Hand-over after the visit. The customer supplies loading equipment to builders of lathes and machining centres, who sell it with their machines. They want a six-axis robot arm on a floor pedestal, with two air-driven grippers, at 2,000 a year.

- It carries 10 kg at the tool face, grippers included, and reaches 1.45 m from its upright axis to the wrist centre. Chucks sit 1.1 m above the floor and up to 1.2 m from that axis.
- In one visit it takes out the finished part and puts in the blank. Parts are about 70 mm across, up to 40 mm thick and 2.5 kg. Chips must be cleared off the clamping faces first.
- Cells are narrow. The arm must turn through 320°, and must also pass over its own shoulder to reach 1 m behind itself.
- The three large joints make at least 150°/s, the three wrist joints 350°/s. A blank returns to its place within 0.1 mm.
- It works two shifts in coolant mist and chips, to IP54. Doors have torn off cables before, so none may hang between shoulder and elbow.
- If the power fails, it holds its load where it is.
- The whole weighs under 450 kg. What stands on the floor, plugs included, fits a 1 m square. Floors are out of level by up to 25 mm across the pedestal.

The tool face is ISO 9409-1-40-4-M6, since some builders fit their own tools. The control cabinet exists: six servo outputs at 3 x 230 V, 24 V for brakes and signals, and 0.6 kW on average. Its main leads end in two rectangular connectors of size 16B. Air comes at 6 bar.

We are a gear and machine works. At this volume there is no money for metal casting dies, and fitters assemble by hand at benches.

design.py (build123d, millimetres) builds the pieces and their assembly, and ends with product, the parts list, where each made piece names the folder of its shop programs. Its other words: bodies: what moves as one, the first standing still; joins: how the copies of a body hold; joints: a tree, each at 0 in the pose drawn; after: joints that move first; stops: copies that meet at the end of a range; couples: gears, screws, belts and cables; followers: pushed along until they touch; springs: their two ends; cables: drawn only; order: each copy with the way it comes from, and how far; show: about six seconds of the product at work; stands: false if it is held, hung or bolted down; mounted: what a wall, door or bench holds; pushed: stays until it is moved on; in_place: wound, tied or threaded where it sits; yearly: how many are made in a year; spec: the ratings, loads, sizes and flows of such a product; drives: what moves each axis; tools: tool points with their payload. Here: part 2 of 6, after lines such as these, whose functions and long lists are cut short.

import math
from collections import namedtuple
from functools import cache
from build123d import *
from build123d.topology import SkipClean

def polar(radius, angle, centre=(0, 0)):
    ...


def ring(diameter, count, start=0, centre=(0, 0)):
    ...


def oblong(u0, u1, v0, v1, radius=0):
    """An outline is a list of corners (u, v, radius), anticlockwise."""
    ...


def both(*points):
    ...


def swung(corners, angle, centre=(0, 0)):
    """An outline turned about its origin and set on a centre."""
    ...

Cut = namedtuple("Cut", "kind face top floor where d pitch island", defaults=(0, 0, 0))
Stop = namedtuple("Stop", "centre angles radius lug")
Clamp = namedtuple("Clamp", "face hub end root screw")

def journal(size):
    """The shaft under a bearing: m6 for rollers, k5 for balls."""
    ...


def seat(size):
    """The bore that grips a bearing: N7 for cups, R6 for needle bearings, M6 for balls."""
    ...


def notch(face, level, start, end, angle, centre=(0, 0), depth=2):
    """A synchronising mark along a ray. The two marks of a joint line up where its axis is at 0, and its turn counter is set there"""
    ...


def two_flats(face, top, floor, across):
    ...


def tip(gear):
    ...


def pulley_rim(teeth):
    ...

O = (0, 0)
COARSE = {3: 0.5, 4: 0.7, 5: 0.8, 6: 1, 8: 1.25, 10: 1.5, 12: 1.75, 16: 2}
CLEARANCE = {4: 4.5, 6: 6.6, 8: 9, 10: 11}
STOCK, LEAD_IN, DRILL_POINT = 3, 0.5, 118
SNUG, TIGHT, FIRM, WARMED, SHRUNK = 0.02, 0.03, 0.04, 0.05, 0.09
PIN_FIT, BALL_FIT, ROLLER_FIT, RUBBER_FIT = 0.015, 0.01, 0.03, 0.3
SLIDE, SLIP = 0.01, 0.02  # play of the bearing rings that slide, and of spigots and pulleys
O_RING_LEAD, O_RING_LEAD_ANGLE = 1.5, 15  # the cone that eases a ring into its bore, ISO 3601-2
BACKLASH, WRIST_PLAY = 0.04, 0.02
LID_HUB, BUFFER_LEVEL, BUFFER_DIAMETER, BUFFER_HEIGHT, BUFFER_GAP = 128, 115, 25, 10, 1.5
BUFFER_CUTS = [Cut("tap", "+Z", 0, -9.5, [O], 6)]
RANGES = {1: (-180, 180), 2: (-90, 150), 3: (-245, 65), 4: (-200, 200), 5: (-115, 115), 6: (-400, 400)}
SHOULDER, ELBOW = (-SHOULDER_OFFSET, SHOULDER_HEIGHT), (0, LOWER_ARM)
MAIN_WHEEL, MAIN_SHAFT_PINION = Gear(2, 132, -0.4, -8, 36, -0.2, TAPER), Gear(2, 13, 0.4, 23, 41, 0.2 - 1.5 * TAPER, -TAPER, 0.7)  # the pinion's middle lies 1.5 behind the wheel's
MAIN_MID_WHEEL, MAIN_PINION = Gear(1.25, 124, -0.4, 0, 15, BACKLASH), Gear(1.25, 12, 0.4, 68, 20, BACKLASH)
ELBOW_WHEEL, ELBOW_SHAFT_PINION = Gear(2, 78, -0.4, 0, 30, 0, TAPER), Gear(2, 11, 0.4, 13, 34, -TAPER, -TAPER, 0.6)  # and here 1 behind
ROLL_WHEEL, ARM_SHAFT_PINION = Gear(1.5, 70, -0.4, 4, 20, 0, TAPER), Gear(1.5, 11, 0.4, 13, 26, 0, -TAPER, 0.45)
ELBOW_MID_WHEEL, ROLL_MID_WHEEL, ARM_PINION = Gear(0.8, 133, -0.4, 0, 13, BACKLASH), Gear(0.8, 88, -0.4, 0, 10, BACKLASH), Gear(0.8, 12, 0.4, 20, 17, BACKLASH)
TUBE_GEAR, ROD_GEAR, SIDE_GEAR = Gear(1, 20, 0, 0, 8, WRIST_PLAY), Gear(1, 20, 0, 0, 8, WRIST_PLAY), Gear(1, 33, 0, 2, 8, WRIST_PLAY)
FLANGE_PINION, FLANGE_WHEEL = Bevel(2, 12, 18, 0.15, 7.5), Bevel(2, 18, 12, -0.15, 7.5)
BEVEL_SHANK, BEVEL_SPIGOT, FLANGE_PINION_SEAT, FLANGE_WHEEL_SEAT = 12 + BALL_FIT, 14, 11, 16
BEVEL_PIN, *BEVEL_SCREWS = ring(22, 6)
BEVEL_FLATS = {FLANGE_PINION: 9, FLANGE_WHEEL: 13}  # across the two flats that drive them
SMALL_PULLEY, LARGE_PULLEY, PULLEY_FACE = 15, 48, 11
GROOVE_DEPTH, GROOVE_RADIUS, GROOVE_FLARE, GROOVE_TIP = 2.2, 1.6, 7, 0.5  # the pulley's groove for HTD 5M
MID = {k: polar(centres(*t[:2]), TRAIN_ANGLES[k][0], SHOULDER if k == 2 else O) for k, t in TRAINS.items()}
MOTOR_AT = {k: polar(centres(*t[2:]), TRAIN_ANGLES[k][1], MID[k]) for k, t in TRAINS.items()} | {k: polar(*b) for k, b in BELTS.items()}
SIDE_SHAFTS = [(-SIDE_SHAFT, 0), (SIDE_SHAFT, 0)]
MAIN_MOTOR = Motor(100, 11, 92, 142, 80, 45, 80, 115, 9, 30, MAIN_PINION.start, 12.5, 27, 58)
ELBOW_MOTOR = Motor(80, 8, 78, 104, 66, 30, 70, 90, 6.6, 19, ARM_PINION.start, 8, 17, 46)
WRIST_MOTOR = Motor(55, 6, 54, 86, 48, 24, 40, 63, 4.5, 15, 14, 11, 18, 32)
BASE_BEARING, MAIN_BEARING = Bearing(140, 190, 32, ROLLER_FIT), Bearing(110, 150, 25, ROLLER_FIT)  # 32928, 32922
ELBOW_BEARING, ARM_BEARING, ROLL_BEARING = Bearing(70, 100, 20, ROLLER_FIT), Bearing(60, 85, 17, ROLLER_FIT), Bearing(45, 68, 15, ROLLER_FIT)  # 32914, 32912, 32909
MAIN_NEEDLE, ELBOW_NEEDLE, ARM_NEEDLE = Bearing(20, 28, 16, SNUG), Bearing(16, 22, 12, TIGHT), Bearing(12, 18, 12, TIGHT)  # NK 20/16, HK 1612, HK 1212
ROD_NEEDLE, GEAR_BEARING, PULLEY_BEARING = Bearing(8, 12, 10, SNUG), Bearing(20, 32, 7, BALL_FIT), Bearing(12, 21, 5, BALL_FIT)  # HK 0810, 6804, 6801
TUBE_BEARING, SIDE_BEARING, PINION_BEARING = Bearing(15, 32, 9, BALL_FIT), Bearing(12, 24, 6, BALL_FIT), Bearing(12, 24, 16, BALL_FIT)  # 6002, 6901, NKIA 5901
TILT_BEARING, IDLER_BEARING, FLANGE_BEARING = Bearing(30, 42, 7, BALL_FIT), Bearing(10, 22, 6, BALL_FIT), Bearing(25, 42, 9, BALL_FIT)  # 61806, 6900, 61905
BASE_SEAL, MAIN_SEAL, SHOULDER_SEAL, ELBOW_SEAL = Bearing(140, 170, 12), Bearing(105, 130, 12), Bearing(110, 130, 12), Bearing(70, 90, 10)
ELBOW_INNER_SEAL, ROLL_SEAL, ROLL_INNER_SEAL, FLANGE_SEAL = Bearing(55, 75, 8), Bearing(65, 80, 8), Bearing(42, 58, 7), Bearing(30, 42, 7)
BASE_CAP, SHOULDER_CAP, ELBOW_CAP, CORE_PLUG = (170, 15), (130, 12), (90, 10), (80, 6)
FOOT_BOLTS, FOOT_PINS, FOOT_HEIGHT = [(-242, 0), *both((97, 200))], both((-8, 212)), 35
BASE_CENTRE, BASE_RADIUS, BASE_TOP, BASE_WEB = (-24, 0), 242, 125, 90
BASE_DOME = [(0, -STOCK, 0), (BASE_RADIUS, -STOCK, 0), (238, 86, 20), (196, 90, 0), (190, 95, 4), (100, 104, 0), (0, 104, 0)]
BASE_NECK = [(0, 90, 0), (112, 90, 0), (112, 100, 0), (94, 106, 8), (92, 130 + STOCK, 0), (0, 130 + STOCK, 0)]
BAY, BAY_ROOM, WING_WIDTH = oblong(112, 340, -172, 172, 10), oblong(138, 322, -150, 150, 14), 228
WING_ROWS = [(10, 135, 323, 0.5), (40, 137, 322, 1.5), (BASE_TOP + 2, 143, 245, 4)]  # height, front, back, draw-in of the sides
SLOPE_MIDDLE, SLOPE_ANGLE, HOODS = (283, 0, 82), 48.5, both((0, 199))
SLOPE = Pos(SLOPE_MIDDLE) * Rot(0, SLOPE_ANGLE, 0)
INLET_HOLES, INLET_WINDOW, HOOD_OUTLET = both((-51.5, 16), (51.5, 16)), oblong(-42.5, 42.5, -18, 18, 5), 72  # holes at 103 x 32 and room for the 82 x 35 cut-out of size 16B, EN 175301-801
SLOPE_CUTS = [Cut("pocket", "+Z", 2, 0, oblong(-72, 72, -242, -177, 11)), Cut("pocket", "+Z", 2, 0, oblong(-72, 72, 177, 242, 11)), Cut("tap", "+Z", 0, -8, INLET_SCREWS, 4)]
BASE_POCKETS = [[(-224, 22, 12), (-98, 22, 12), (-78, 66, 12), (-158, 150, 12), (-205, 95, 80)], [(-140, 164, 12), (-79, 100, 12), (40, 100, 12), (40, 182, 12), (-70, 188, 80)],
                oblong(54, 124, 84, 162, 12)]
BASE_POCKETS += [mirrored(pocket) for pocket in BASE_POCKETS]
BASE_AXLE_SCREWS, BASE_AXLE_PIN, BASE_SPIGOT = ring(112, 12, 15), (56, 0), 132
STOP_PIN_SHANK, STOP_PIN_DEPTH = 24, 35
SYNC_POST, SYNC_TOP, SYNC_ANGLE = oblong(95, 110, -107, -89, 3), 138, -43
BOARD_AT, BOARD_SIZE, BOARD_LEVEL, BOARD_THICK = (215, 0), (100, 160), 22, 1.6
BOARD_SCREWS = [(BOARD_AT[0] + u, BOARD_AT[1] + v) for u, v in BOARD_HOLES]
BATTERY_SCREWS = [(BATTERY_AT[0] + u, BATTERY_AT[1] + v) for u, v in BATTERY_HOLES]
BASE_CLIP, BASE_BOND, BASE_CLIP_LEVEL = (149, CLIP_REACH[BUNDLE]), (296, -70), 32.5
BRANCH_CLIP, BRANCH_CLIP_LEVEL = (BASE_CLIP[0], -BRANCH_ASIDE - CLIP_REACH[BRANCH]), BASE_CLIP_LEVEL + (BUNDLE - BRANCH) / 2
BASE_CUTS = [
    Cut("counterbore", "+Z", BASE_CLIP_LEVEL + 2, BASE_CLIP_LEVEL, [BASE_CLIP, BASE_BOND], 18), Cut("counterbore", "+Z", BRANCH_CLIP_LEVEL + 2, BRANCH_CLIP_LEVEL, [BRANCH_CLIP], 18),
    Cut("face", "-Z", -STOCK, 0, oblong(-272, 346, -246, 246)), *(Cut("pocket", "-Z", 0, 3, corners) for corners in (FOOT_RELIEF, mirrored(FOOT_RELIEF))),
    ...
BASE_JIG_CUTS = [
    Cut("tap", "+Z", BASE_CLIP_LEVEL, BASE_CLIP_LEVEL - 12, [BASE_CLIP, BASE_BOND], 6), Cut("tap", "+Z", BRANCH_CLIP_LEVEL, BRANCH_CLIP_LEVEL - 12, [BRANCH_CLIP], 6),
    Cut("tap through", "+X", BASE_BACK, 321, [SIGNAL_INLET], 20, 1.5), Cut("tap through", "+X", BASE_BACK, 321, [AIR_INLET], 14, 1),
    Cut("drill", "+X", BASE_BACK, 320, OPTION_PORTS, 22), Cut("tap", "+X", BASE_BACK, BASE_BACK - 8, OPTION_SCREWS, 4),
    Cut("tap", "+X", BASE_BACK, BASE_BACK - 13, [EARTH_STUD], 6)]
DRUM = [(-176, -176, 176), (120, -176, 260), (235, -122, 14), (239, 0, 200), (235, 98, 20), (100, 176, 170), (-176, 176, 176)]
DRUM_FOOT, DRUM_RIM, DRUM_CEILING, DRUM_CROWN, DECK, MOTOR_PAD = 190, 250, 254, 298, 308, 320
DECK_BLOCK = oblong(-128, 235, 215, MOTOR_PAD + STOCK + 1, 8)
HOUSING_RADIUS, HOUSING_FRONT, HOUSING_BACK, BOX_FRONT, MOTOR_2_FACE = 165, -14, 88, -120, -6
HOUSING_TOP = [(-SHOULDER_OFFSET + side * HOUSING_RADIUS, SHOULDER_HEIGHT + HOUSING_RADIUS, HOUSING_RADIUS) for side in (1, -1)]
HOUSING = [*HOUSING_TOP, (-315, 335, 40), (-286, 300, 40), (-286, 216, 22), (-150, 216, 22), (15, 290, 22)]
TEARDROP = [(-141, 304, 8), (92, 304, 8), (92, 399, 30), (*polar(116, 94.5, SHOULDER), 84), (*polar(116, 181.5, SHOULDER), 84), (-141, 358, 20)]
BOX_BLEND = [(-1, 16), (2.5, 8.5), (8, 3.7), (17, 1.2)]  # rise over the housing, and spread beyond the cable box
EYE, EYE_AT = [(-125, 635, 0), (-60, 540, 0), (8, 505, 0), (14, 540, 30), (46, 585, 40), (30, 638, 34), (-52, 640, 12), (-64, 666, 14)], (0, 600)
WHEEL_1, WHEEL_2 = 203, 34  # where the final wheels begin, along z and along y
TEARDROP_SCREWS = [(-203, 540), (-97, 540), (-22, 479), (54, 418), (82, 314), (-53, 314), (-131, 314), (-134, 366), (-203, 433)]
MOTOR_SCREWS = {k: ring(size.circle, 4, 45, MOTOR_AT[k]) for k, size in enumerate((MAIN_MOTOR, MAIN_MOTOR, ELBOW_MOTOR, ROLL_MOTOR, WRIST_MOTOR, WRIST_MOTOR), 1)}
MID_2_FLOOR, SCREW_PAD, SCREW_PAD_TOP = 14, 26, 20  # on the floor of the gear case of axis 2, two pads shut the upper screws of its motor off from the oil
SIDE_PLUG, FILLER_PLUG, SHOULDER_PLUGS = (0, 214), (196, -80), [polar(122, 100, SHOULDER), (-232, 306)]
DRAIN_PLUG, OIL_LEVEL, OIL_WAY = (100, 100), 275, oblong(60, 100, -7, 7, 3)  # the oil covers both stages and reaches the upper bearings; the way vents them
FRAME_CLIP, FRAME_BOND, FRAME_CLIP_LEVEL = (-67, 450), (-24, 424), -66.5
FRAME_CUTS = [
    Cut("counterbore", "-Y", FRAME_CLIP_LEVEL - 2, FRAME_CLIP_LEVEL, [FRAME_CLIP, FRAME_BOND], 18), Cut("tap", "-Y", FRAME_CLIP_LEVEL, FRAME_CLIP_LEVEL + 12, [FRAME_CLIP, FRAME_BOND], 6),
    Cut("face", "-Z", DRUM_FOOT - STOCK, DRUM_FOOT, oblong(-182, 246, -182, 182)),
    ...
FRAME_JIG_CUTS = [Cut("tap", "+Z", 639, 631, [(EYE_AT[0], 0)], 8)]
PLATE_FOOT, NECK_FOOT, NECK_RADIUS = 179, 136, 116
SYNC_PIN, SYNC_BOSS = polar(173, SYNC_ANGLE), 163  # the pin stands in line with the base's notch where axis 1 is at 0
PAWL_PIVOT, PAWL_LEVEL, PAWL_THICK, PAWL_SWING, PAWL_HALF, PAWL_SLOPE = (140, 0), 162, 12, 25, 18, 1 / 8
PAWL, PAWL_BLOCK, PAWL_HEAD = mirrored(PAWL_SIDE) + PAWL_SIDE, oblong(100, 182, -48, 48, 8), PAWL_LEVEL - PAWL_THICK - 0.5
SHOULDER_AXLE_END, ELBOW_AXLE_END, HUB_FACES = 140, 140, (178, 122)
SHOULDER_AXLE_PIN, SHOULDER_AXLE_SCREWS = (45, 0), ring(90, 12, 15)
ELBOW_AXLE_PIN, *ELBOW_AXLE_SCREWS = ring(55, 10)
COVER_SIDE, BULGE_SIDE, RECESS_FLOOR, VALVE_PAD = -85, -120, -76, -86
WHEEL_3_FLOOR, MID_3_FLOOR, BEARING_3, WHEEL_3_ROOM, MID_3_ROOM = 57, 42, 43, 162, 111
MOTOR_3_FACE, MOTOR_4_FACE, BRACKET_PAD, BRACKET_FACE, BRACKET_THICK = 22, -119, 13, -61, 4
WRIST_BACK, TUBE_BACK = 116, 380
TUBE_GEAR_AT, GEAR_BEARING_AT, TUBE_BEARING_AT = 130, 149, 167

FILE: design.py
TUBE_ROOM = [(0, 80, 0), (13, 80, 0), (13, 185, 4), (37, 193, 6), (40, 350, 6), (24, 360, 4), (24, 420, 0), (0, 420, 0)]
TUBE_PAD, TUBE_PAD_HOLES, TUBE_SPIGOT = oblong(264, 350, -73, -36, 5), [(282, 0), (332, 0)], 56
WRIST_SCREWS, WRIST_PINS, TUBE_SCREWS, TUBE_PIN = both((-15, 37), (15, 37)), [(-30, 28), (30, -28)], ring(80, 8, 22.5), (40, 0)
FOREARM_CUTS = [
    Cut("face", "-X", WRIST_BACK - STOCK, WRIST_BACK, oblong(-54, 54, -54, 54)), Cut("pocket", "-X", WRIST_BACK, 142, oblong(-45.5, 45.5, -19, 19, 19)),
    Cut("seat", "-X", 142, TUBE_BEARING_AT + TUBE_BEARING.width, [O], seat(TUBE_BEARING)), Cut("tap", "-X", WRIST_BACK, WRIST_BACK + 13, WRIST_SCREWS, 6),
    Cut("ream", "-X", WRIST_BACK, WRIST_BACK + 8, WRIST_PINS, 5),
    Cut("face", "+X", TUBE_BACK + STOCK, TUBE_BACK, oblong(-52, 52, -52, 52)), Cut("seat", "+X", TUBE_BACK, TUBE_BACK - 5, [O], TUBE_SPIGOT),
    Cut("tap", "+X", TUBE_BACK, TUBE_BACK - 13, TUBE_SCREWS, 6), Cut("ream", "+X", TUBE_BACK, TUBE_BACK - 8, [TUBE_PIN], 5), notch("+X", TUBE_BACK, 42, 52, 90),
    Cut("face", "-Z", -74, -70, oblong(260, 354, -24, 24)), Cut("tap", "-Z", -70, -56, TUBE_PAD_HOLES, 8)]
EAR_RADIUS, EAR_INSIDE, EAR_OUTSIDE, WRIST_FLANGE = 47, 26, 45.5, 107
TILT_SEAT, PINION_SEAT, HOOD_FRONT = 27.5, 42, 24  # where the tilt bearings, the pinions' bearings and their hoods begin
FORK_ROWS = [(0, 44.5, 46, 8), (45, 46, 46.5, 14), (80, 48, 48, 36), (WRIST_BACK + STOCK, 49.5, 49.5, 49)]  # x, half width, half height, corner
FORK_GAP = [(-60, -60, 0), (67, -60, 0), (29, 0, 8), (67, 60, 0), (-60, 60, 0)]
FORK_HOLLOW = 66  # it begins behind the buffers' studs
EAR_SCREWS, SPACER_SCREW, SPACER_BOSS = ring(85, 6, 30), (92, 0), 53
FORK_PAD, COVER_PLUG = oblong(62, 86, 22, 46, 3.5), (0, -31)  # a flat for the calibration gauge; the grease plug of a bevel wheel
FORK_CUTS = [
    Cut("face", "+X", WRIST_BACK + STOCK, WRIST_BACK, oblong(-56, 56, -54, 54)), Cut("seat", "+X", WRIST_BACK, PINION_SEAT, SIDE_SHAFTS, seat(SIDE_BEARING)),
    Cut("counterbore", "+X", PINION_SEAT, 30, SIDE_SHAFTS, 16), Cut("counterbore", "+X", 30, 26.5, SIDE_SHAFTS, 13),
    Cut("drill", "+X", WRIST_BACK, 104, WRIST_SCREWS, 6.6), Cut("ream", "+X", WRIST_BACK, WRIST_BACK - 9, WRIST_PINS, 5),
    Cut("counterbore", "-X", 40, WRIST_FLANGE, WRIST_SCREWS, 12), notch("-X", -EAR_RADIUS - 1, 22, 36, 180),
    Cut("pocket", "-X", -HOOD_FRONT, HOOD_FRONT - 0.5, oblong(-EAR_INSIDE, EAR_INSIDE, -36, 36, 10.5)), Cut("pocket", "-Y", -48, -43.5, FORK_PAD),
    *(cut for face, s in (("-Y", -1), ("+Y", 1)) for cut in (
        Cut("counterbore", face, s * SPACER_BOSS, s * EAR_OUTSIDE, [O], 97), Cut("seat", face, s * EAR_OUTSIDE, s * 33, [O], 76), Cut("counterbore", face, s * 33, s * 30, [O], 75, island=50),
        Cut("seat", face, s * 33, s * TILT_SEAT, [O], seat(TILT_BEARING)), Cut("counterbore", face, s * TILT_SEAT, s * (EAR_INSIDE - STOCK), [O], 39),
        Cut("tap", face, s * EAR_OUTSIDE, s * (EAR_OUTSIDE - 7), EAR_SCREWS, 3), Cut("tap through", face, s * SPACER_BOSS, s * 37, [SPACER_SCREW], 6)))]
GREASE_PORT = Pos(100, 0, 0) * Rot(45, 0, 0) * Pos(0, 0, 50)  # into the fork's hollow, which opens on the spur gears
GREASE_CUTS = [Cut("tap", "+Z", 2, -8, [O], 6), Cut("drill", "+Z", -8, -40, [O], 4)]
BESIDE_RIB = [(-58, 2.5, 0), (-24.1, 2.5, 6), (*polar(28.7, 125), 23.5), (*polar(28.7, 55), 23.5), (24.1, 2.5, 6), (58, 2.5, 0), (58, 52, 0), (-58, 52, 0)]
WRIST_COVER_CUTS = [*(Cut("pocket", "+Z", 8.5, 5.5, [(side * u, side * v, r) for u, v, r in BESIDE_RIB]) for side in (1, -1)),
                    Cut("counterbore", "+Z", 5.5, 2, EAR_SCREWS, 6), Cut("drill", "+Z", 2, -1, EAR_SCREWS, 3.4), Cut("tap through", "+Z", 5.5, 0, [COVER_PLUG], 5)]
TILT_HALF, TILT_BARREL, TILT_NOSE, TILT_FRONT, TRUNNION_SEAT, FLANGE_SEAT, NOSE_SCREW = 25.5, 21.5, 24.5, -55, 28, -21, (-34, 0)
TILT_STOP = Stop(O, [180 + end for end in RANGES[5]], 42, TILT_NOSE)  # the nose squeezes a buffer that is sunk between the fork's ears
TILT_BUFFER_CUTS = [Cut("counterbore", "+Z", BUFFER_HEIGHT, 0, [O], 32), *BUFFER_CUTS]  # with room to bulge
# The drive trunnion's pin enters first and clocks it; a screw then draws it into its seat and onto the floor. All three carry the torque of axis 5
TRUNNION_FLOOR, TRUNNION_PIN, IDLER_FLOOR = 21, (9.5, 0), 10
TILT_CUTS = [
    Cut("face", "-X", TILT_FRONT - STOCK, TILT_FRONT, oblong(-26, 26, -26, 26)), Cut("seat", "-X", TILT_FRONT, FLANGE_SEAT, [O], FLANGE_BEARING.outside + SLIDE),
    Cut("counterbore", "-X", FLANGE_SEAT, -6, [O], 39), notch("-Y", -TILT_NOSE, 49, 60, 180, depth=1.2),
    *(cut for face, s, floor in (("-Y", -1, TRUNNION_FLOOR), ("+Y", 1, IDLER_FLOOR)) for cut in (
        Cut("face", face, s * (TILT_HALF + STOCK), s * TILT_HALF, oblong(-26, 26, -26, 26)), Cut("seat", face, s * TILT_HALF, s * floor, [O], TRUNNION_SEAT))),
    Cut("tap", "-Y", -TRUNNION_FLOOR, 15 - TRUNNION_FLOOR, [O], 8), Cut("ream", "-Y", -TRUNNION_FLOOR, 10 - TRUNNION_FLOOR, [TRUNNION_PIN], 5)]
TILT_JIG_CUTS = [Cut("tap through", face, s * TILT_NOSE, s * 20.5, [NOSE_SCREW], 4) for face, s in (("-Z", -1), ("+Z", 1))]
TOOL_SCREWS, TOOL_PIN = ring(40, 4, 45), (20, 0)  # ISO 9409-1-40-4-M6
TOOL_FLANGE_CUTS = [Cut("tap through", "+Z", 0, -9, TOOL_SCREWS, 6), Cut("ream", "+Z", 0, -10, [TOOL_PIN], 6), notch("+Z", 0, 24, 30, -90, depth=9),
                    *two_flats("-Z", -55.5, -44, BEVEL_FLATS[FLANGE_WHEEL] - SLIP), Cut("tap", "-Z", -55.5, -44.5, [O], 4)]

# ---- Turned pieces: the level at which each begins, then its outside and its bore as steps (diameter, up to level)
# A cone (level, length, small diameter) leads a seal's lip onto its track, tops a tapered pinion, or is a groove's flank.
Turned = namedtuple("Turned", "start outside bore cones", defaults=((), ()))
WHEEL_SEAT, WHEEL_SCREWS, WHEEL_PIN = 120, ring(150, 10), (0, 75)
BASE_AXLE = Turned(BASE_TOP, [(BASE_SPIGOT - 0.05, 130), (journal(BASE_BEARING), 189), (173, WHEEL_1), (WHEEL_SEAT - SLIP, 256), (journal(MAIN_BEARING), 281.5), (MAIN_SEAL.bore, 300)], [(80, 300)],
                   [(130, 8, 133), (300, -6, 100)])
SHOULDER_AXLE = Turned(-22, [(MAIN_SEAL.bore, -5.5), (journal(MAIN_BEARING), 20), (124, 22), (173, WHEEL_2), (WHEEL_SEAT - SLIP, 88), (journal(MAIN_BEARING), SHOULDER_AXLE_END)],
                       [(70, SHOULDER_AXLE_END)], [(-22, 6, 100), (SHOULDER_AXLE_END, -5, 104.5)])
ELBOW_AXLE = Turned(14, [(ELBOW_INNER_SEAL.bore, 25.5), (journal(ARM_BEARING), BEARING_3), (66, 59), (68 + SHRUNK, 90), (80, 92), (journal(ELBOW_BEARING), ELBOW_AXLE_END)],
                    [(40, ELBOW_AXLE_END)], [(14, 4, 51), (ELBOW_AXLE_END, -4, 66)])
ROLL_AXLE_END = -113
ROLL_AXLE = Turned(-224, [(TUBE_SPIGOT - 0.03, -220), (94, -208), (ROLL_SEAL.bore, -195), (journal(ARM_BEARING), -178), (58 + FIRM, -154), (49, -139), (journal(ROLL_BEARING), -123.5),
                          (ROLL_INNER_SEAL.bore, ROLL_AXLE_END)], [(26, ROLL_AXLE_END - TUBE_BEARING.width), (seat(TUBE_BEARING), ROLL_AXLE_END)], [(ROLL_AXLE_END, -3.5, 39)])
BASE_AXLE_CUTS = [Cut("tap", "-Z", BASE_TOP, BASE_TOP + 24, BASE_AXLE_SCREWS, 12), Cut("ream to the point", "-Z", BASE_TOP, BASE_TOP + 12, [BASE_AXLE_PIN], 8),
                  Cut("tap through", "+Z", WHEEL_1, 189, WHEEL_SCREWS, 10), Cut("ream", "+Z", WHEEL_1, 188, [WHEEL_PIN], 8)]
SHOULDER_AXLE_CUTS = [Cut("tap", "+Z", SHOULDER_AXLE_END, SHOULDER_AXLE_END - 19, SHOULDER_AXLE_SCREWS, 10), Cut("ream to the point", "+Z", SHOULDER_AXLE_END, SHOULDER_AXLE_END - 12, [SHOULDER_AXLE_PIN], 8),
                      Cut("tap through", "+Z", WHEEL_2, 22, WHEEL_SCREWS, 10), Cut("ream", "+Z", WHEEL_2, 21, [WHEEL_PIN], 8)]
ELBOW_AXLE_CUTS = [Cut("tap", "+Z", ELBOW_AXLE_END, ELBOW_AXLE_END - 16, ELBOW_AXLE_SCREWS, 8), Cut("ream", "+Z", ELBOW_AXLE_END, ELBOW_AXLE_END - 12, [ELBOW_AXLE_PIN], 8)]
ROLL_AXLE_CUTS = [Cut("counterbore", "+Z", -208, -215, TUBE_SCREWS, 11), Cut("drill", "+Z", -215, -221, TUBE_SCREWS, 6.6)]
ROLL_AXLE_JIG_CUTS = [Cut("ream", "-Z", -220, -207, [TUBE_PIN], 5)]
TOPPED = {gear: [(gear.start, gear.width - 2 * LEAD_IN, tip(gear) - 2 * gear.topped)] for gear in (MAIN_SHAFT_PINION, ELBOW_SHAFT_PINION, ARM_SHAFT_PINION)}
MAIN_WHEEL_BLANK = Turned(MAIN_WHEEL.start, [(tip(MAIN_WHEEL), 28)], [(232, 0), (WHEEL_SEAT, 18), (232, 28)])
MAIN_WHEEL_CUTS = [Cut("drill", "+Z", 18, -1, WHEEL_SCREWS, 11), Cut("ream", "+Z", 18, -1, [WHEEL_PIN], 8)]
MAIN_SHAFT = Turned(3, [(20, MAIN_SHAFT_PINION.start), (tip(MAIN_SHAFT_PINION), 64), (22 + WARMED, 84), (20, 103)], [(0, 74), (10.2, 103)], TOPPED[MAIN_SHAFT_PINION])
MAIN_MID_BLANK = Turned(0, [(tip(MAIN_MID_WHEEL), MAIN_MID_WHEEL.width), (42, 20)], [(22, 20)])
MAIN_PINION_BLANK, ARM_PINION_BLANK = (  # the motor's shaft holds the shank right up to the teeth
    Turned(gear.start - motor.depth + 1, [(motor.socket + fit, gear.start), (tip(gear), gear.start + gear.width)])
    for gear, motor, fit in ((MAIN_PINION, MAIN_MOTOR, TIGHT), (ARM_PINION, ELBOW_MOTOR, SNUG)))
ELBOW_WHEEL_BLANK = Turned(0, [(tip(ELBOW_WHEEL), ELBOW_WHEEL.width)], [(68, ELBOW_WHEEL.width)])
ROLL_WHEEL_BLANK = Turned(0, [(69, 4), (tip(ROLL_WHEEL), 24)], [(58, 24)])
ELBOW_WHEEL_CUTS = [Cut("drill", "+Z", ELBOW_WHEEL.width, -1, ring(110, 9), 22)]  # they lighten the arm
ROLL_WHEEL_CUTS = [Cut("tap through", "+Z", 24, 4, ring(80, 2), 8)]  # for a puller, which frees the front plate and its seal
ELBOW_SHAFT = Turned(-1, [(ELBOW_NEEDLE.bore, 13), (tip(ELBOW_SHAFT_PINION), 47), (18 + FIRM, 65), (ELBOW_NEEDLE.bore, 79)], [(0, 55.5), (6.2, 79)], TOPPED[ELBOW_SHAFT_PINION])
KEY_SIZE, KEY_LENGTH, KEY_AT, KEY_FLOOR, KEYWAY_TOP = 6, 16, (0, 56), 5.5, 11.8  # DIN 6885 A in a shaft of 18; it backs up the press fit
ARM_SHAFT = Turned(-1, [(12, 13), (tip(ARM_SHAFT_PINION), 39), (13.5 + TIGHT, 50), (12, 63.5)], [(0, 40), (6.2, 63.5)], TOPPED[ARM_SHAFT_PINION])
ELBOW_MID_BLANK = Turned(0, [(tip(ELBOW_MID_WHEEL), ELBOW_MID_WHEEL.width), (35, 18)], [(18, 18)])
ROLL_MID_BLANK = Turned(0, [(tip(ROLL_MID_WHEEL), 10), (28, 11)], [(13.5, 11)])
DRIVE_TUBE, DRIVE_ROD = (15, 9, 154, 521), (8, 118, 536.5)  # diameters, then ends along the forearm
TUBE_GEAR_BLANK = Turned(0, [(tip(TUBE_GEAR), 8), (17, 17), (21.8, GEAR_BEARING_AT - TUBE_GEAR_AT), (journal(GEAR_BEARING), TUBE_BEARING_AT - TUBE_GEAR_AT)],
                         [(seat(ROD_NEEDLE), DRIVE_TUBE[2] - TUBE_GEAR_AT), (DRIVE_TUBE[0] - SNUG, TUBE_BEARING_AT - TUBE_GEAR_AT)])
ROD_NEEDLES = (0.5, 13.5)  # both lie in the tube gear, close behind the rod's gear
ROD_GEAR_BLANK = Turned(0, [(tip(ROD_GEAR), 8), (14, 11.7)], [(8 - TIGHT, 11.7)])
SIDE_GEAR_BLANK = Turned(0, [(15.5, 2), (tip(SIDE_GEAR), 10), (18, 22), (15.5, 24)], [(SIDE_BEARING.bore - SNUG, 24)])
BEVEL_FLANGE, BEVEL_WEB, TILT_COLLAR = 40, 44, TILT_SEAT + TILT_BEARING.width  # a wrist wheel is screwed and pinned to a flange, over its shim
DRIVE_TRUNNION = Turned(TRUNNION_FLOOR, [(TRUNNION_SEAT + FIRM, TILT_SEAT - LEAD_IN), (journal(TILT_BEARING), TILT_COLLAR), (33, BEVEL_FLANGE), (BEVEL_SPIGOT - SLIP, BEVEL_WEB)])
TRUNNION_CUTS = [Cut("drill", "+Z", BEVEL_WEB, TRUNNION_FLOOR - 1, [O], 8.4), Cut("ream to the point", "-Z", TRUNNION_FLOOR, TRUNNION_FLOOR + 7.5, [TRUNNION_PIN], 5),
                 Cut("tap", "+Z", BEVEL_FLANGE, BEVEL_FLANGE - 6, BEVEL_SCREWS, 4), Cut("ream to the point", "+Z", BEVEL_FLANGE, BEVEL_FLANGE - 5, [BEVEL_PIN], 5)]
# The idler trunnion is pressed in until its bearing's inner ring clamps a shim to the tilt housing. The shim is chosen to leave the tilt bearings no end play
TILT_SHIM = (33, TILT_BEARING.bore + 0.1, TILT_SEAT - TILT_HALF)
IDLER_TRUNNION = Turned(19.5, [(TRUNNION_SEAT + FIRM, TILT_HALF + LEAD_IN), (journal(TILT_BEARING), TILT_COLLAR), (33, 35.5)], [(24, 21), (ARM_NEEDLE.outside - SNUG, 35.5)])
# The idler's end is ground to g5: the cover slides on with its bearing, and off again while the shim is chosen. The teeth's thrust holds the ring to the shim
IDLER_SHAFT = Turned(12.5, [(FLANGE_PINION_SEAT + PIN_FIT, 22.5), (ARM_NEEDLE.bore, 36), (30, BEVEL_FLANGE), (BEVEL_SPIGOT - SLIP, 48), (IDLER_BEARING.bore - SLIDE, 54.5)])
IDLER_FLATS = two_flats("-Z", IDLER_SHAFT.start, 22.5, BEVEL_FLATS[FLANGE_PINION] - SLIP)
IDLER_CUTS = [Cut("tap through", "+Z", BEVEL_FLANGE, 36, BEVEL_SCREWS, 4), Cut("ream", "+Z", BEVEL_FLANGE, 35, [BEVEL_PIN], 5)]
WHEEL_SHIM = [([O], 30), ([O], BEVEL_SPIGOT + 0.4), (BEVEL_SCREWS, CLEARANCE[4]), ([BEVEL_PIN], 5.4)]  # its outside, then its holes
WRIST_COVER = Turned(-2, [(75.95, 0), (2 * EAR_RADIUS, 8.5), (46, 12), (35, 13)], [(70, 0), (32, 3), (seat(IDLER_BEARING), 9), (19, 10), (0, 13)])
# The flange's seal goes on back first, so a short cone leads it, and its lip runs on the full track
TOOL_FLANGE = Turned(-55.5, [(FLANGE_WHEEL_SEAT + SNUG, -43.7), (journal(FLANGE_BEARING), -17), (FLANGE_SEAL.bore, -9), (50, 0)], [(0, -6), (25, 0)], [(-17, 0.6, 29.3)])
# The cone points of the nose screws meet the rear flank of the spacer's groove, however it is turned, and wedge the rear bearing against its shoulder.
# The end screw clamps the wheel and both inner rings, with the sleeve between them, to the flange.
SPACER_GROOVE = 38.8
FLANGE_SPACER = Turned(0, [(FLANGE_BEARING.outside - 0.06, 3.9), (SPACER_GROOVE, 5), (FLANGE_BEARING.outside - 0.2, 9)], [(35, 9)], [(3.9, -1.6, SPACER_GROOVE), (5, 1.5, SPACER_GROOVE)])
FLANGE_SLEEVE = Turned(0, [(29.5, 9)], [(FLANGE_BEARING.bore + 0.1, 9)])
END_WASHER, FLANGE_WHEEL_TOE = (19, 2.5), -9.2
STOP_PIN_SHAPE = Turned(-STOP_PIN_DEPTH, [(STOP_PIN_SHANK + SNUG, 0), (28, 8), (20, 73)])
TOOL_ADAPTER = Turned(-3, [(24.97, 0), (50, 25)], [(16, 25)])
ADAPTER_CUTS = [Cut("drill", "+Z", 25, -1, TOOL_SCREWS, 6.6), Cut("ream", "+Z", 25, -1, [TOOL_PIN], 6)]
SIDE_SPACER = Turned(0, [(SIDE_BEARING.outside - 0.06, 52)], [(20, 52)])
TUBE_LENGTH, ROD_LENGTH = DRIVE_TUBE[3] - DRIVE_TUBE[2], DRIVE_ROD[2] - DRIVE_ROD[1]
SMALL_RIM, LARGE_RIM = map(pulley_rim, (SMALL_PULLEY, LARGE_PULLEY))
# The large pulleys slip on by hand and are gripped by their clamp hubs. The rod's pulley runs on a bearing on the tube's end, in the plane of its belt.
TUBE_HUB, ROD_HUB, CLIP_GROOVE = 34, 15, (7, ROD_LENGTH - 3, ROD_LENGTH - 2.05)  # DIN 6799, size 7
TUBE_CLAMP, ROD_CLAMP = Clamp("-Z", 42, 1, 9, 12), Clamp("+Z", 34, 22, 14, 8)
CLAMP_GAP, CLAMP_SLIT, CLAMP_HEAD = 2, 1, 11
TUBE_PULLEY = Turned(0, [(20, TUBE_CLAMP.end), (TUBE_CLAMP.hub, 10), (80, 12), (LARGE_RIM, 23)], [(DRIVE_TUBE[0], 23)])
ROD_PULLEY = Turned(0, [(80, 2), (LARGE_RIM, 13), (ROD_CLAMP.hub, ROD_CLAMP.end)], [(seat(PULLEY_BEARING), 9.5), (18, 10.5), (DRIVE_ROD[0], ROD_CLAMP.end)])
DRIVE_TUBE_SHAPE = Turned(0, [(journal(TUBE_BEARING), TUBE_LENGTH - TUBE_HUB), (DRIVE_TUBE[0] - SLIP, TUBE_LENGTH - PULLEY_BEARING.width), (journal(PULLEY_BEARING), TUBE_LENGTH)],
                          [(DRIVE_TUBE[1], TUBE_LENGTH)])
DRIVE_ROD_SHAPE = Turned(0, [(DRIVE_ROD[0], ROD_LENGTH - ROD_HUB), (DRIVE_ROD[0] - 2 * SLIP, CLIP_GROOVE[1]), CLIP_GROOVE[::2], (DRIVE_ROD[0] - 2 * SLIP, ROD_LENGTH)], (),
                         [(ROD_LENGTH, -1, DRIVE_ROD[0] - 0.9)])
LONG_PULLEY = Turned(-4, [(WRIST_MOTOR.socket + SNUG, 14.5), (14, 28), (28, 30), (SMALL_RIM, 41)])
SHORT_PULLEY = Turned(-4, [(WRIST_MOTOR.socket + SNUG, 14.5), (28, 16), (SMALL_RIM, 27)])
BELT_LEVELS = {5: -100.5, 6: -86.3}
MAIN_SPRING, ELBOW_SPRING, ARM_SPRING = (10, 1.4, 21.35, 35), (6, 1, 19.25, 27), (6, 0.7, 19.25, 33)  # outside, wire, fitted and free length; 93, 53 and 19 N

# ---- Sheet metal of the upper arm
BRACKET_LEG = [(-76, -134, 6), (-8, -134, 6), (-8, -66, 4), (5, -66, 0), (5, -24, 0), (-8, -24, 4), (-8, -12, 4), (-76, -12, 6)]
BRACKET_FOOT_END, BELT_TAKE_UP, NUT_PLATE, NUT_PLATE_BORE = -21, 3, oblong(-28, 28, -28, 28, 4), 34
NUT_PLATE_CUTS = [Cut("tap through", "+Z", BRACKET_THICK, 0, ring(WRIST_MOTOR.circle, 4, 45), 4)]
VALVE_PLATE_THICK, VALVE_TAB, VALVE_TAB_END, UNIONS = 5, -336, -140, [(-110, -8), (-128, -8), (-119, -20.5), (-110, -33), (-128, -33)]
VALVE_BEND = 8  # inside radius at the tab
VALVE_ROOT = VALVE_TAB + VALVE_PLATE_THICK + VALVE_BEND
VALVE_PLATE = [(VALVE_ROOT, -44, 0), (-230, -44, 10), (-166, -136, 4), (23, -136, 4), (23, 33, 4), (-158, 33, 4), (-158, 3, 2), (VALVE_ROOT, 3, 0)]
VALVE_AT, VALVE_HOLES = (-62, -72), [(-62, 0), (62, 0)]
VALVE_SCREWS = [(VALVE_AT[0] + u, VALVE_AT[1] + v) for u, v in VALVE_HOLES]
VALVE_PLATE_CUTS = [Cut("tap through", "-Y", VALVE_PAD - VALVE_PLATE_THICK, VALVE_PAD, VALVE_SCREWS, 4), Cut("tap through", "-X", VALVE_TAB, VALVE_TAB + VALVE_PLATE_THICK, UNIONS, 10, 1)]
BOX_ENDS, BOX_THICK, BOX_FOLD = (-157, 27), 2, [(-92, 33), (-92, 6), (-160, -38), (-160, -138), (-100, -138)]  # middle of the sheet, (y, z)

BOX_SLOT, BOX_HEAD_HOLE = [(-10, -8, 2), (-5, -8, 2), (-5, -2, 1), (10, -2, 2), (10, 2, 2), (-10, 2, 2)], 12
BOX_SLOTS = [swung(BOX_SLOT, 0, (x, -95)) for x in (-67, -30)]

# ---- Grippers: z runs out of the tool flange
GRIPPER_PLATE, PLATE_LEVEL, GRIPPER_LEVEL, GRIPPERS = oblong(-42, 42, -46, 46, 6), 25, 37, both((0, 24))
GRIPPER_HOLES, GRIPPER_HEIGHT, JAW_AT, JAW_STROKE, JAW_HOLES = [(-28, 13), (28, -13)], 58, 34, 10, [(-9, 0), (0, 0)]
GRIPPER_PORTS = [(-9, 14), (9, 14)]
GRIPPER_SCREWS = [(u, y + v) for _, y in GRIPPERS for u, v in GRIPPER_HOLES]
GRIPPER_PLATE_CUTS = [
    Cut("counterbore", "+Z", GRIPPER_LEVEL, 28, TOOL_SCREWS, 11), Cut("drill", "+Z", 28, PLATE_LEVEL - 1, TOOL_SCREWS, 6.6),
    Cut("ream", "+Z", GRIPPER_LEVEL, PLATE_LEVEL - 1, [TOOL_PIN], 6), Cut("tap through", "-Z", PLATE_LEVEL, GRIPPER_LEVEL, GRIPPER_SCREWS, 4)]
NOZZLE_CUTS = [Cut("tap", "+X", 42, 32, [(0, 31)], 6)]
FINGER, FINGER_THICK, FINGER_TIP = [(-14, 0, 0), (26, 0, 0), (33, 26, 5), (23, 42, 6), (23, 60, 9), (5, 60, 9), (5, 45, 6), (14, 38, 4), (18, 26, 4), (8, 20, 2), (8, 8, 3.5), (-14, 8, 0)], 12, (14, 51)
FINGER_CUTS = [Cut("ream", "-Y", -FINGER_THICK / 2, FINGER_THICK / 2 + 1, [FINGER_TIP], 8), Cut("drill", "-Z", 0, 9, JAW_HOLES, 4.5)]


# ======== Features that the pieces are built from

AXES = {"X": (Vector(0, 1, 0), Vector(0, 0, 1), Vector(1, 0, 0)), "Y": (Vector(1, 0, 0), Vector(0, 0, 1), Vector(0, 1, 0)),
        "Z": (Vector(1, 0, 0), Vector(0, 1, 0), Vector(0, 0, 1))}
ON_FOOT = (Align.CENTER, Align.CENTER, Align.MIN)


def at(face, level, point=O, angle=0):
    """The place at a point of a level, with its z out of that face and its x turned by angle."""
    u, v, w = AXES[face[-1]]
    across, up = polar(1, angle)
    return Location(Plane(u * point[0] + v * point[1] + w * level, u * across + v * up, -w if face[0] == "-" else w))


def level_plane(axis, level):
    u, v, w = AXES[axis[-1]]
    return Plane(w * level, u, u.cross(v))


def rounded_corners(corners, inset=0):
    """For each corner of an outline that is drawn in by inset (one number, or one for each side): where its arc starts, passes and ends."""
    points, out = [Vector(u, v) for u, v, _ in corners], []
    insets = inset if isinstance(inset, list) else [inset] * len(corners)
    for k, (p, (_, _, radius)) in enumerate(zip(points, corners)):
        a, b = (p - points[k - 1]).normalized(), (points[(k + 1) % len(points)] - p).normalized()
        turn = math.atan2(a.cross(b).Z, a.dot(b))
        p += (b * insets[k - 1] - a * insets[k]) / math.sin(turn)
        radius = max(radius - math.copysign(1, turn) * min(insets[k - 1], insets[k]), min(radius, 2)) if radius else 0
        leg = radius * math.tan(abs(turn) / 2)
        out.append((p - a * leg, p + (b - a).normalized() * radius * (1 / math.cos(turn / 2) - 1), p + b * leg))
    return out


def outline(corners, inset=0):
    arcs, edges = rounded_corners(corners, inset), []
    for (start, middle, end), following in zip(arcs, arcs[1:] + arcs[:1]):
        if (end - start).length > 1e-6:
            edges.append(Edge.make_three_point_arc(start, middle, end))
        if (following[0] - end).length > 1e-6:
            edges.append(Edge.make_line(end, following[0]))
    return Face(Wire(edges))


def slab(axis, start, end, corners, inset=0, mode=Mode.ADD):
    return extrude(level_plane(axis, start) * outline(corners, inset), end - start, dir=AXES[axis[-1]][2], mode=mode)


def rods(axis, start, end, points, diameter, mode=Mode.ADD):
    with Locations(*(at(axis[-1], min(start, end), p) for p in points)):
        Cylinder(diameter / 2, abs(end - start), align=ON_FOOT, mode=mode)


def bosses(axis, root, end, points, diameter, mode=Mode.ADD, draft=4):
    """Cast bosses that have this diameter at their end."""
    height = abs(end - root)
    with Locations(*(at(("+" if end > root else "-") + axis, root, p) for p in points)):
        Cone(diameter / 2 + height * math.tan(math.radians(draft)), diameter / 2, height, align=ON_FOOT, mode=mode)


def drafted(axis, corners, levels, edge=0, smooth=False, mode=Mode.ADD):
    """An outline lofted through (level, inset) pairs; edge rounds the rim of the last."""
    body = Solid.make_loft([(level_plane(axis, level) * outline(corners, inset)).outer_wire() for level, inset in levels], not smooth)
    if edge:
        last = min(body.faces(), key=lambda f: abs(f.center().dot(AXES[axis][2]) - levels[-1][0]))
        body = body.fillet(edge, last.edges())
    add(body, mode=mode)


def spun(corners, place=Location(), mode=Mode.ADD):
    """An outline of (radius, level, corner) revolved about the z of a place."""
    revolve(place * (Plane.XZ * outline(corners)), Axis.Z.located(place), mode=mode)


def stepped(start, steps, way, cones=()):
    """The line (radius, level) along an outside (way 1) or a bore (way -1), with its outer edges chamfered."""
    line, radii = [], [d / 2 for d, _ in steps]
    for k, (r, (_, end)) in enumerate(zip(radii, steps)):
        before, after = (way * (r - radii[j]) if 0 <= j < len(radii) else r for j in (k - 1, k + 1))
        broken = r > 0 and end - start > 3 * LEAD_IN
        first = [(r - way * LEAD_IN, start), (r, start + LEAD_IN)] if broken and before > 1.8 * LEAD_IN else [(r, start)]
        last = [(r, end - LEAD_IN), (r - way * LEAD_IN, end)] if broken and after > 1.8 * LEAD_IN else [(r, end)]
        for level, length, small in cones:
            first = [(small / 2, start), (r, start + length)] if level == start and length > 0 else first
            last = [(r, end + length), (small / 2, end)] if level == end and length < 0 else last
        line += [point for point in first + last if point not in line]
        start = end
    return line


def turned_lines(shape):
    bore = shape.bore or [(0, shape.outside[-1][1])]
    return stepped(shape.start, shape.outside, 1, shape.cones), stepped(shape.start, bore, -1)


def turned(shape):
    outside, bore = turned_lines(shape)
    revolve(Plane.XZ * Face(Wire.make_polygon(outside + bore[::-1])), Axis.Z)


def thread_pitch(cut):
    return cut.pitch or COARSE[cut.d]


def pilot(cut):
    """Diameter and full depth of the drilled hole that a feature starts from."""
    depth = abs(cut.top - cut.floor)
    if cut.kind.startswith("tap"):
        return round(cut.d - thread_pitch(cut) + 0.01, 1), depth + 2.5 * thread_pitch(cut)
    return (cut.d - (0.2 if cut.d <= 13 else 0.5), depth + (cut.kind == "ream")) if cut.kind.startswith("ream") else (cut.d, depth)


def hole_section(cut):
    r, depth = cut.d / 2, abs(cut.top - cut.floor)
    if cut.kind == "seat":
        return [(0, 0), (r + LEAD_IN, 0), (r, -LEAD_IN), (r, -depth), (0, -depth)]
    if cut.kind == "back cone":
        return [(0, 0), (r, 0), (r + depth * math.tan(math.radians(O_RING_LEAD_ANGLE)), -depth), (0, -depth)]
    if cut.kind in ("counterbore", "tap through"):
        return [(cut.island / 2, 0), (r, 0), (r, -depth), (cut.island / 2, -depth)]
    drill, drilled = pilot(cut)
    under = [(drill / 2, -depth), (drill / 2, -drilled)] if drilled > depth else [(drill / 2, -depth)] * (drill < cut.d)
    return [(0, 0), (r, 0), (r, -depth), *under, (0, -drilled - drill / 2 / math.tan(math.radians(DRILL_POINT / 2)))]


def machine(cuts, place=Location()):
    tools = []
    for cut in cuts:
        if cut.kind in ("face", "pocket"):
            tools += [Solid.extrude(level_plane(cut.face, cut.floor) * outline(cut.where, -cut.d), AXES[cut.face[-1]][2] * (cut.top - cut.floor))]
        else:
            hole = Solid.revolve(Plane.XZ * Face(Wire.make_polygon(hole_section(cut))), 360, Axis.Z)
            tools += [at(cut.face, cut.top, p) * hole for p in cut.where]
    add([place * tool for tool in tools], mode=Mode.SUBTRACT, clean=False)


def buffer_places(stop, middle=BUFFER_LEVEL):
    """The foot of each buffer, with its z toward the lug."""
    foot = stop.lug + BUFFER_GAP + BUFFER_HEIGHT
    return [at("+Y", middle, stop.centre, angle) * at(face, level, (stop.radius, 0)) for angle, face, level in zip(stop.angles, ("-Y", "+Y"), (foot, -foot))]


def flank(module, count, shift, thinner, topped=0):
    """Root radius, and (radius, half angle of the tooth) along an involute flank: three points for one arc, or on a pinion five for two."""
    pressure, pitch = math.radians(20), module * count / 2
    base, root, top = pitch * math.cos(pressure), pitch + module * (shift - 1.25), pitch + module * (shift + 1) - topped
    involute = lambda r: math.tan(math.acos(base / r)) - math.acos(base / r)
    half = (module * (math.pi / 2 + 2 * shift * math.tan(pressure)) - thinner) / (2 * pitch) + involute(pitch)
    foot = max(base, root)
    return root, [(r, half - involute(r)) for r in (foot + share * (top - foot) for share in ((0, 0.1, 0.3, 0.62, 1) if count < 15 else (0, 0.42, 1)))]


def toothed_outline(gear, thinner, level, topped=0):
    root, side = flank(gear.module, gear.teeth, gear.shift, thinner, topped)
    root += 0.05 * gear.module * bool(gear.topped)  # the slanted hob leaves a shallower root
    step, edges = 2 * math.pi / gear.teeth, []
    arcs = lambda points: [Edge.make_three_point_arc(*points[k:k + 3]) for k in range(0, len(points) - 1, 2)]
    for k in range(gear.teeth):
        spot = lambda r, a: Vector(r * math.cos(a + k * step), r * math.sin(a + k * step), level)
        rising, falling = [spot(r, -a) for r, a in side], [spot(r, a) for r, a in side[::-1]]
        floor = [spot(root, side[0][1]), spot(root, step - side[0][1])] if root < side[0][0] else []
        gap = [falling[-1], *floor, spot(side[0][0], step - side[0][1])]
        edges += [*arcs(rising), Edge.make_line(rising[-1], falling[0]), *arcs(falling), *map(Edge.make_line, gap, gap[1:])]
        if floor and gear.taper:
            edges[-2] = Edge.make_three_point_arc(floor[0], spot(root, step / 2), floor[1])
    return Wire(edges)


def turned_gear(shape, gear):
    """A turned blank whose largest step carries spur teeth; a tooth stands on +x."""
    rim = tip(gear) - 5 * gear.module
    turned(shape._replace(outside=[(rim if d == tip(gear) else d, end) for d, end in shape.outside], cones=()))
    change = gear.taper * gear.width / 2
    first, last = toothed_outline(gear, gear.thinner - change, gear.start, gear.topped), toothed_outline(gear, gear.thinner + change, gear.start + gear.width)
    teeth = Solid.make_loft([first, last], True) if gear.taper else Solid.extrude(Face(first), (0, 0, gear.width))
    with SkipClean():
        add(teeth.cut(Solid.make_cylinder(rim / 2 - 2 * LEAD_IN, gear.width, Plane.XY.offset(gear.start))), clean=False)


def bevel_teeth(gear, back):
    """A straight bevel gear with its apex at the origin, on +z; back is the outline behind the heel, ending on the bore."""
    cone = math.atan2(gear.teeth, gear.mate)
    slant, virtual = gear.module * math.hypot(gear.teeth, gear.mate) / 2, gear.teeth / math.cos(cone)
    root, side = flank(gear.module, virtual, gear.shift, WRIST_PLAY / 2)
    along, up, toe = Vector(math.sin(cone), 0, math.cos(cone)), Vector(math.cos(cone), 0, -math.sin(cone)), 1 - gear.width / slant
    spot = lambda r, a: along * slant + up * (r * math.cos(a) - gear.module * virtual / 2) + Vector(0, r * math.sin(a), 0)
    side = [(root - 0.5 * gear.module, side[0][1]), *side]
    section = [spot(r, a) for r, a in side] + [spot(r, -a) for r, a in side[::-1]]
    heel, nose = spot(root, 0) * 1.01, spot(root, 0) * (toe - 0.01)
    spun([(back[-1][0], nose.Z, 0), (nose.X, nose.Z, 0), (heel.X, heel.Z, 0), (heel.X, back[0][1], 0), *((r, z, 0) for r, z in back)])
    with PolarLocations(0, gear.teeth):
        add(Solid.make_loft([Wire.make_polygon([p * toe for p in section]), Wire.make_polygon(section)], True))


def cut_grooves(shape, count):
    """Round-bottomed grooves with flared flanks and rounded edges."""
    rim = pulley_rim(count)
    apex = (rim / 2 - GROOVE_DEPTH + GROOVE_RADIUS * (1 - 1 / math.sin(math.radians(GROOVE_FLARE))), 0)
    groove = outline([(*apex, GROOVE_RADIUS), *((*polar(15, side * GROOVE_FLARE, apex), 0) for side in (-1, 1))])
    with BuildSketch(mode=Mode.PRIVATE) as teeth:
        Circle(rim / 2)
        with PolarLocations(0, count):
            add(groove, mode=Mode.SUBTRACT)
        fillet([v for v in teeth.vertices() if math.hypot(v.X, v.Y) > rim / 2 - 0.01], GROOVE_TIP)
    waste = Face(Wire.make_circle(rim / 2 + 1), [teeth.face().outer_wire()])
    extrude(Pos(0, 0, dict(shape.outside)[rim]) * waste, PULLEY_FACE, dir=(0, 0, -1), mode=Mode.SUBTRACT)


def clamp_cuts(clamp):
    """The gap along +x and the seat of the screw's head, the slit that frees the jaw, and the screw's hole."""
    out, reach, half = math.copysign(CLAMP_SLIT, clamp.end - clamp.root), clamp.hub / 2 + 3, CLAMP_GAP / 2
    top, floor, screw = clamp.end + out, clamp.root - out / 2, [(clamp.screw, (clamp.end + clamp.root) / 2)]
    return [Cut("pocket", clamp.face, top, clamp.root - out, oblong(0, reach, -half, half)), Cut("pocket", clamp.face, top, floor, oblong(clamp.screw - 7, reach, CLAMP_HEAD, reach, 3.25)),
            Cut("pocket", clamp.face, clamp.root, clamp.root - out, oblong(-reach, reach, 0, reach)),
            Cut("drill", "+Y", CLAMP_HEAD, half, screw, CLEARANCE[4]), Cut("tap through", "+Y", -half, -clamp.hub / 2, screw, 4)]


def folded(line, thick, radii=None):
    """The outline of a sheet, seen on edge, that is folded along a middle line; the inside radii are one thickness unless given."""
    points, sides = [Vector(*p) for p in line], {1: [], -1: []}
    ways = [(q - p).normalized() for p, q in zip(points, points[1:])]
    for p, a, b, radius in zip(points, ways[:1] + ways, ways + ways[-1:], [0, *(radii or [thick] * (len(line) - 2)), 0]):
        left, turn = Vector(-a.Y - b.Y, a.X + b.X) / (1 + a.dot(b)), a.cross(b).Z
        for side, corners in sides.items():
            q = p + left * (side * thick / 2)
            corners.append((q.X, q.Y, 0 if abs(turn) < 1e-6 else radius + thick * (side * turn < 0)))
    return sides[-1] + sides[1][::-1]


# ======== Castings: each is its skin, less its cored rooms, machined


@cache
def base_skin():
    with BuildPart() as skin:
        spun(BASE_DOME, at("Z", 0, BASE_CENTRE))
        for x0, x1, y0, y1 in ((-300, -221, -28, 28), (62, 150, -270, -176), (62, 150, 176, 270)):  # bolt pockets
            drafted("Z", oblong(x0, x1, y0, y1, 14), [(110, -4), (FOOT_HEIGHT + 1, 0)], edge=3, mode=Mode.SUBTRACT)
        spun(BASE_NECK)
        drafted("Z", oblong(30, 160, -WING_WIDTH + 1, WING_WIDTH - 1, 8), [(-STOCK, 0), (FOOT_HEIGHT + 1, 1.2)])
        drafted("Z", BAY, [(-STOCK, -2), (BASE_TOP + STOCK, 0.5)])
        drafted("Z", SYNC_POST, [(90, -1), (SYNC_TOP, 0)])
        drafted("Z", swung(SYNC_POST, 0, (8, 0)), [(90, 1), (BASE_TOP - STOCK, 1.8)])
        drafted("Z", oblong(134, 340, -WING_WIDTH - 1, WING_WIDTH + 1, 6), [(-STOCK, 0), (18, 0.6)], edge=3)
        loft([Plane.XY.offset(z) * outline(oblong(x0, x1, -WING_WIDTH + drawn, WING_WIDTH - drawn, 4)) for z, x0, x1, drawn in WING_ROWS], ruled=True)
    return skin.part


@cache
def base_rooms():
    """The well under axle 1, the cable tunnel, the connector bay with its two wings, and the pockets between the ribs"""
    with BuildPart() as rooms:
        slab("Z", 12, BASE_TOP + STOCK, BAY_ROOM)
        slab("Y", -215, 215, [(152, 14, 6), (306, 14, 6), (306, 37, 6), (239, 113, 6), (152, 113, 6)])
        extrude([SLOPE * Pos(0, 0, 5) * outline(swung(INLET_WINDOW, 0, point)) for point in HOODS], -23)  # windows for the inlets
        rods("Z", 12, BOARD_LEVEL + 2, BOARD_SCREWS + BATTERY_SCREWS, 10, Mode.SUBTRACT)
        slab("X", 50, 145, oblong(-70, 70, 22, 80, 12))
        rods("Z", 12, BASE_CLIP_LEVEL + 2, [BASE_CLIP, BASE_BOND], 15, Mode.SUBTRACT)
        rods("Z", 12, BRANCH_CLIP_LEVEL + 2, [BRANCH_CLIP], 15, Mode.SUBTRACT)
        rods("Z", -STOCK, BASE_WEB - STOCK, [O], BASE_CAP[0] - 2 * STOCK)
        rods("Z", 80, 130 + STOCK, [O], 82)
        for pocket in BASE_POCKETS:
            drafted("Z", pocket, [(-STOCK, -3), (78, 0)], edge=6)
    return rooms.part


def make_base():
    with BuildPart() as base:
        add(base_skin())
        add(base_rooms(), mode=Mode.SUBTRACT)
        machine(BASE_CUTS + BASE_JIG_CUTS)
        machine(SLOPE_CUTS, SLOPE)
    return base.part


def box_blend():
    """The cove in which the cable box meets the gear housing; it runs out toward the housing's rim."""
    with BuildPart() as blend:
        drafted("Y", TEARDROP, [(HOUSING_FRONT - rise, -spread) for rise, spread in BOX_BLEND], smooth=True)
        bosses("Y", HOUSING_FRONT + 2, HOUSING_FRONT - 18, [SHOULDER], 244, Mode.INTERSECT, draft=55)
    return blend.part


@cache
def frame_skin():
    with BuildPart() as skin:
        crown = [(u * 0.45, v * 0.45, r * 0.45) for u, v, r in DRUM]
        loft([Plane.XY.offset(z) * outline(corners) for z, corners in ((DRUM_FOOT - STOCK, DRUM), (DRUM_RIM, DRUM), (DRUM_CROWN, crown))], ruled=True)
        fillet(skin.edges().filter_by_position(Axis.Z, DRUM_RIM - 1, DRUM_RIM + 1), 8)
        drafted("Y", DECK_BLOCK, [(84, 2), (0, 0), (-108, 2.5)], edge=4)
        drafted("Y", HOUSING, [(HOUSING_BACK + STOCK, 0), (0, -2), (HOUSING_FRONT, -1.5)], edge=12)
        drafted("Y", TEARDROP, [(82, -0.5), (0, -2.5), (BOX_FRONT - STOCK, 0)])
        add(box_blend())
        drafted("Y", EYE, [(14, 1), (0, 0), (-11, 1)])
    return skin.part


@cache
def frame_rooms():
    """The two gear chambers and the cable room, joined by the bores of the axles"""
    with BuildPart() as drum:
        slab("Z", 240, 292, oblong(92, 223, -96, 72, 14))
        rods("Z", DRUM_CEILING, 292, [MID[1]], 48, Mode.SUBTRACT)
        slab("Z", 214, 242, DRUM, 11)
        rods("Y", -180, -150, [SIDE_PLUG], 36, Mode.SUBTRACT)
        rods("Z", DRUM_FOOT - STOCK, 242, [O], 302)
        rods("Z", 240, DRUM_CEILING, [O], 240)
        rods("Z", DRUM_FOOT - STOCK, DRUM_CEILING, [MID[1]], 168)
        rods("Z", 250, 278, [O], MAIN_BEARING.outside - 2 * STOCK)
        rods("Z", 270, 330, [O], 120)
        slab("Z", 250, 282, OIL_WAY)
        rods("Z", 215, MOTOR_PAD + 5, [MOTOR_AT[1]], MAIN_MOTOR.spigot - 2 * STOCK)
    with BuildPart() as shoulder:
        slab("Y", -2, 64, [*HOUSING_TOP, (-315, 326, 30), (15, 326, 160)], 8)
        rods("Y", -2, HOUSING_BACK + STOCK, [SHOULDER], 286)
        rods("Y", MID_2_FLOOR, HOUSING_BACK + STOCK, [MID[2]], 168)
        bosses("Y", MID_2_FLOOR, SCREW_PAD_TOP, MOTOR_SCREWS[2][:2], SCREW_PAD, Mode.SUBTRACT)
        rods("Y", -2, 24, [SHOULDER], 176, Mode.SUBTRACT)
        rods("Y", -2, 24, [MID[2]], 50, Mode.SUBTRACT)
        rods("Y", -2, 30, [SHOULDER], MAIN_BEARING.outside - 2 * STOCK)
        rods("Y", -30, 0, [SHOULDER], 120)
        rods("Y", HOUSING_FRONT, 70, [MOTOR_AT[2]], MAIN_MOTOR.spigot - 2 * STOCK)
        rods("Y", 60, HOUSING_BACK + STOCK, [MOTOR_AT[2]], 30)
    with BuildPart() as cables:
        slab("Y", -30, 70, TEARDROP, 8)
        rods("Y", -30, 70, [SHOULDER], 332, Mode.SUBTRACT)
        rods("Y", -30, 70, [MID[2]], 190, Mode.SUBTRACT)
        slab("Y", BOX_FRONT - STOCK, -24, TEARDROP, 8)
        rods("Y", BOX_FRONT - STOCK, -98, TEARDROP_SCREWS, 18, Mode.SUBTRACT)
        bosses("Y", -24, FRAME_CLIP_LEVEL - 2, [FRAME_CLIP, FRAME_BOND], 15, Mode.SUBTRACT)
        add([drum.part, shoulder.part])
    return cables.part


def make_frame():
    with BuildPart() as frame:
        add(frame_skin())
        add(frame_rooms(), mode=Mode.SUBTRACT)
        machine(FRAME_CUTS + FRAME_JIG_CUTS)
    return frame.part


@cache
def bottom_plate_skin():
    with BuildPart() as skin:
        drafted("Z", DRUM, [(DRUM_FOOT + STOCK, 0), (PLATE_FOOT - 1, 1)], edge=3)
        spun([(0, NECK_FOOT, 0), (NECK_RADIUS, NECK_FOOT, 6), (NECK_RADIUS + 2, 176, 6), (150, 176, 3), (152, 166, 2), (170, 166, 2), (172, 182, 0), (0, 182, 0)])
        bosses("Z", 182, 162, [MID[1]], 42)
        bosses("Z", 182, 163, [DRAIN_PLUG], 30)
        bosses("Z", 182, SYNC_BOSS, [SYNC_PIN], 24)
        drafted("Z", PAWL_BLOCK, [(182, -1), (PAWL_LEVEL - 14, 0)])
    return skin.part


@cache
def bottom_plate_rooms():
    with BuildPart() as room:
        spun([(0, NECK_FOOT, 0), (75, NECK_FOOT, 0), (78, 160, 0), (90, 161, 3), (92, DRUM_FOOT + STOCK, 0), (0, DRUM_FOOT + STOCK, 0)])
    return room.part
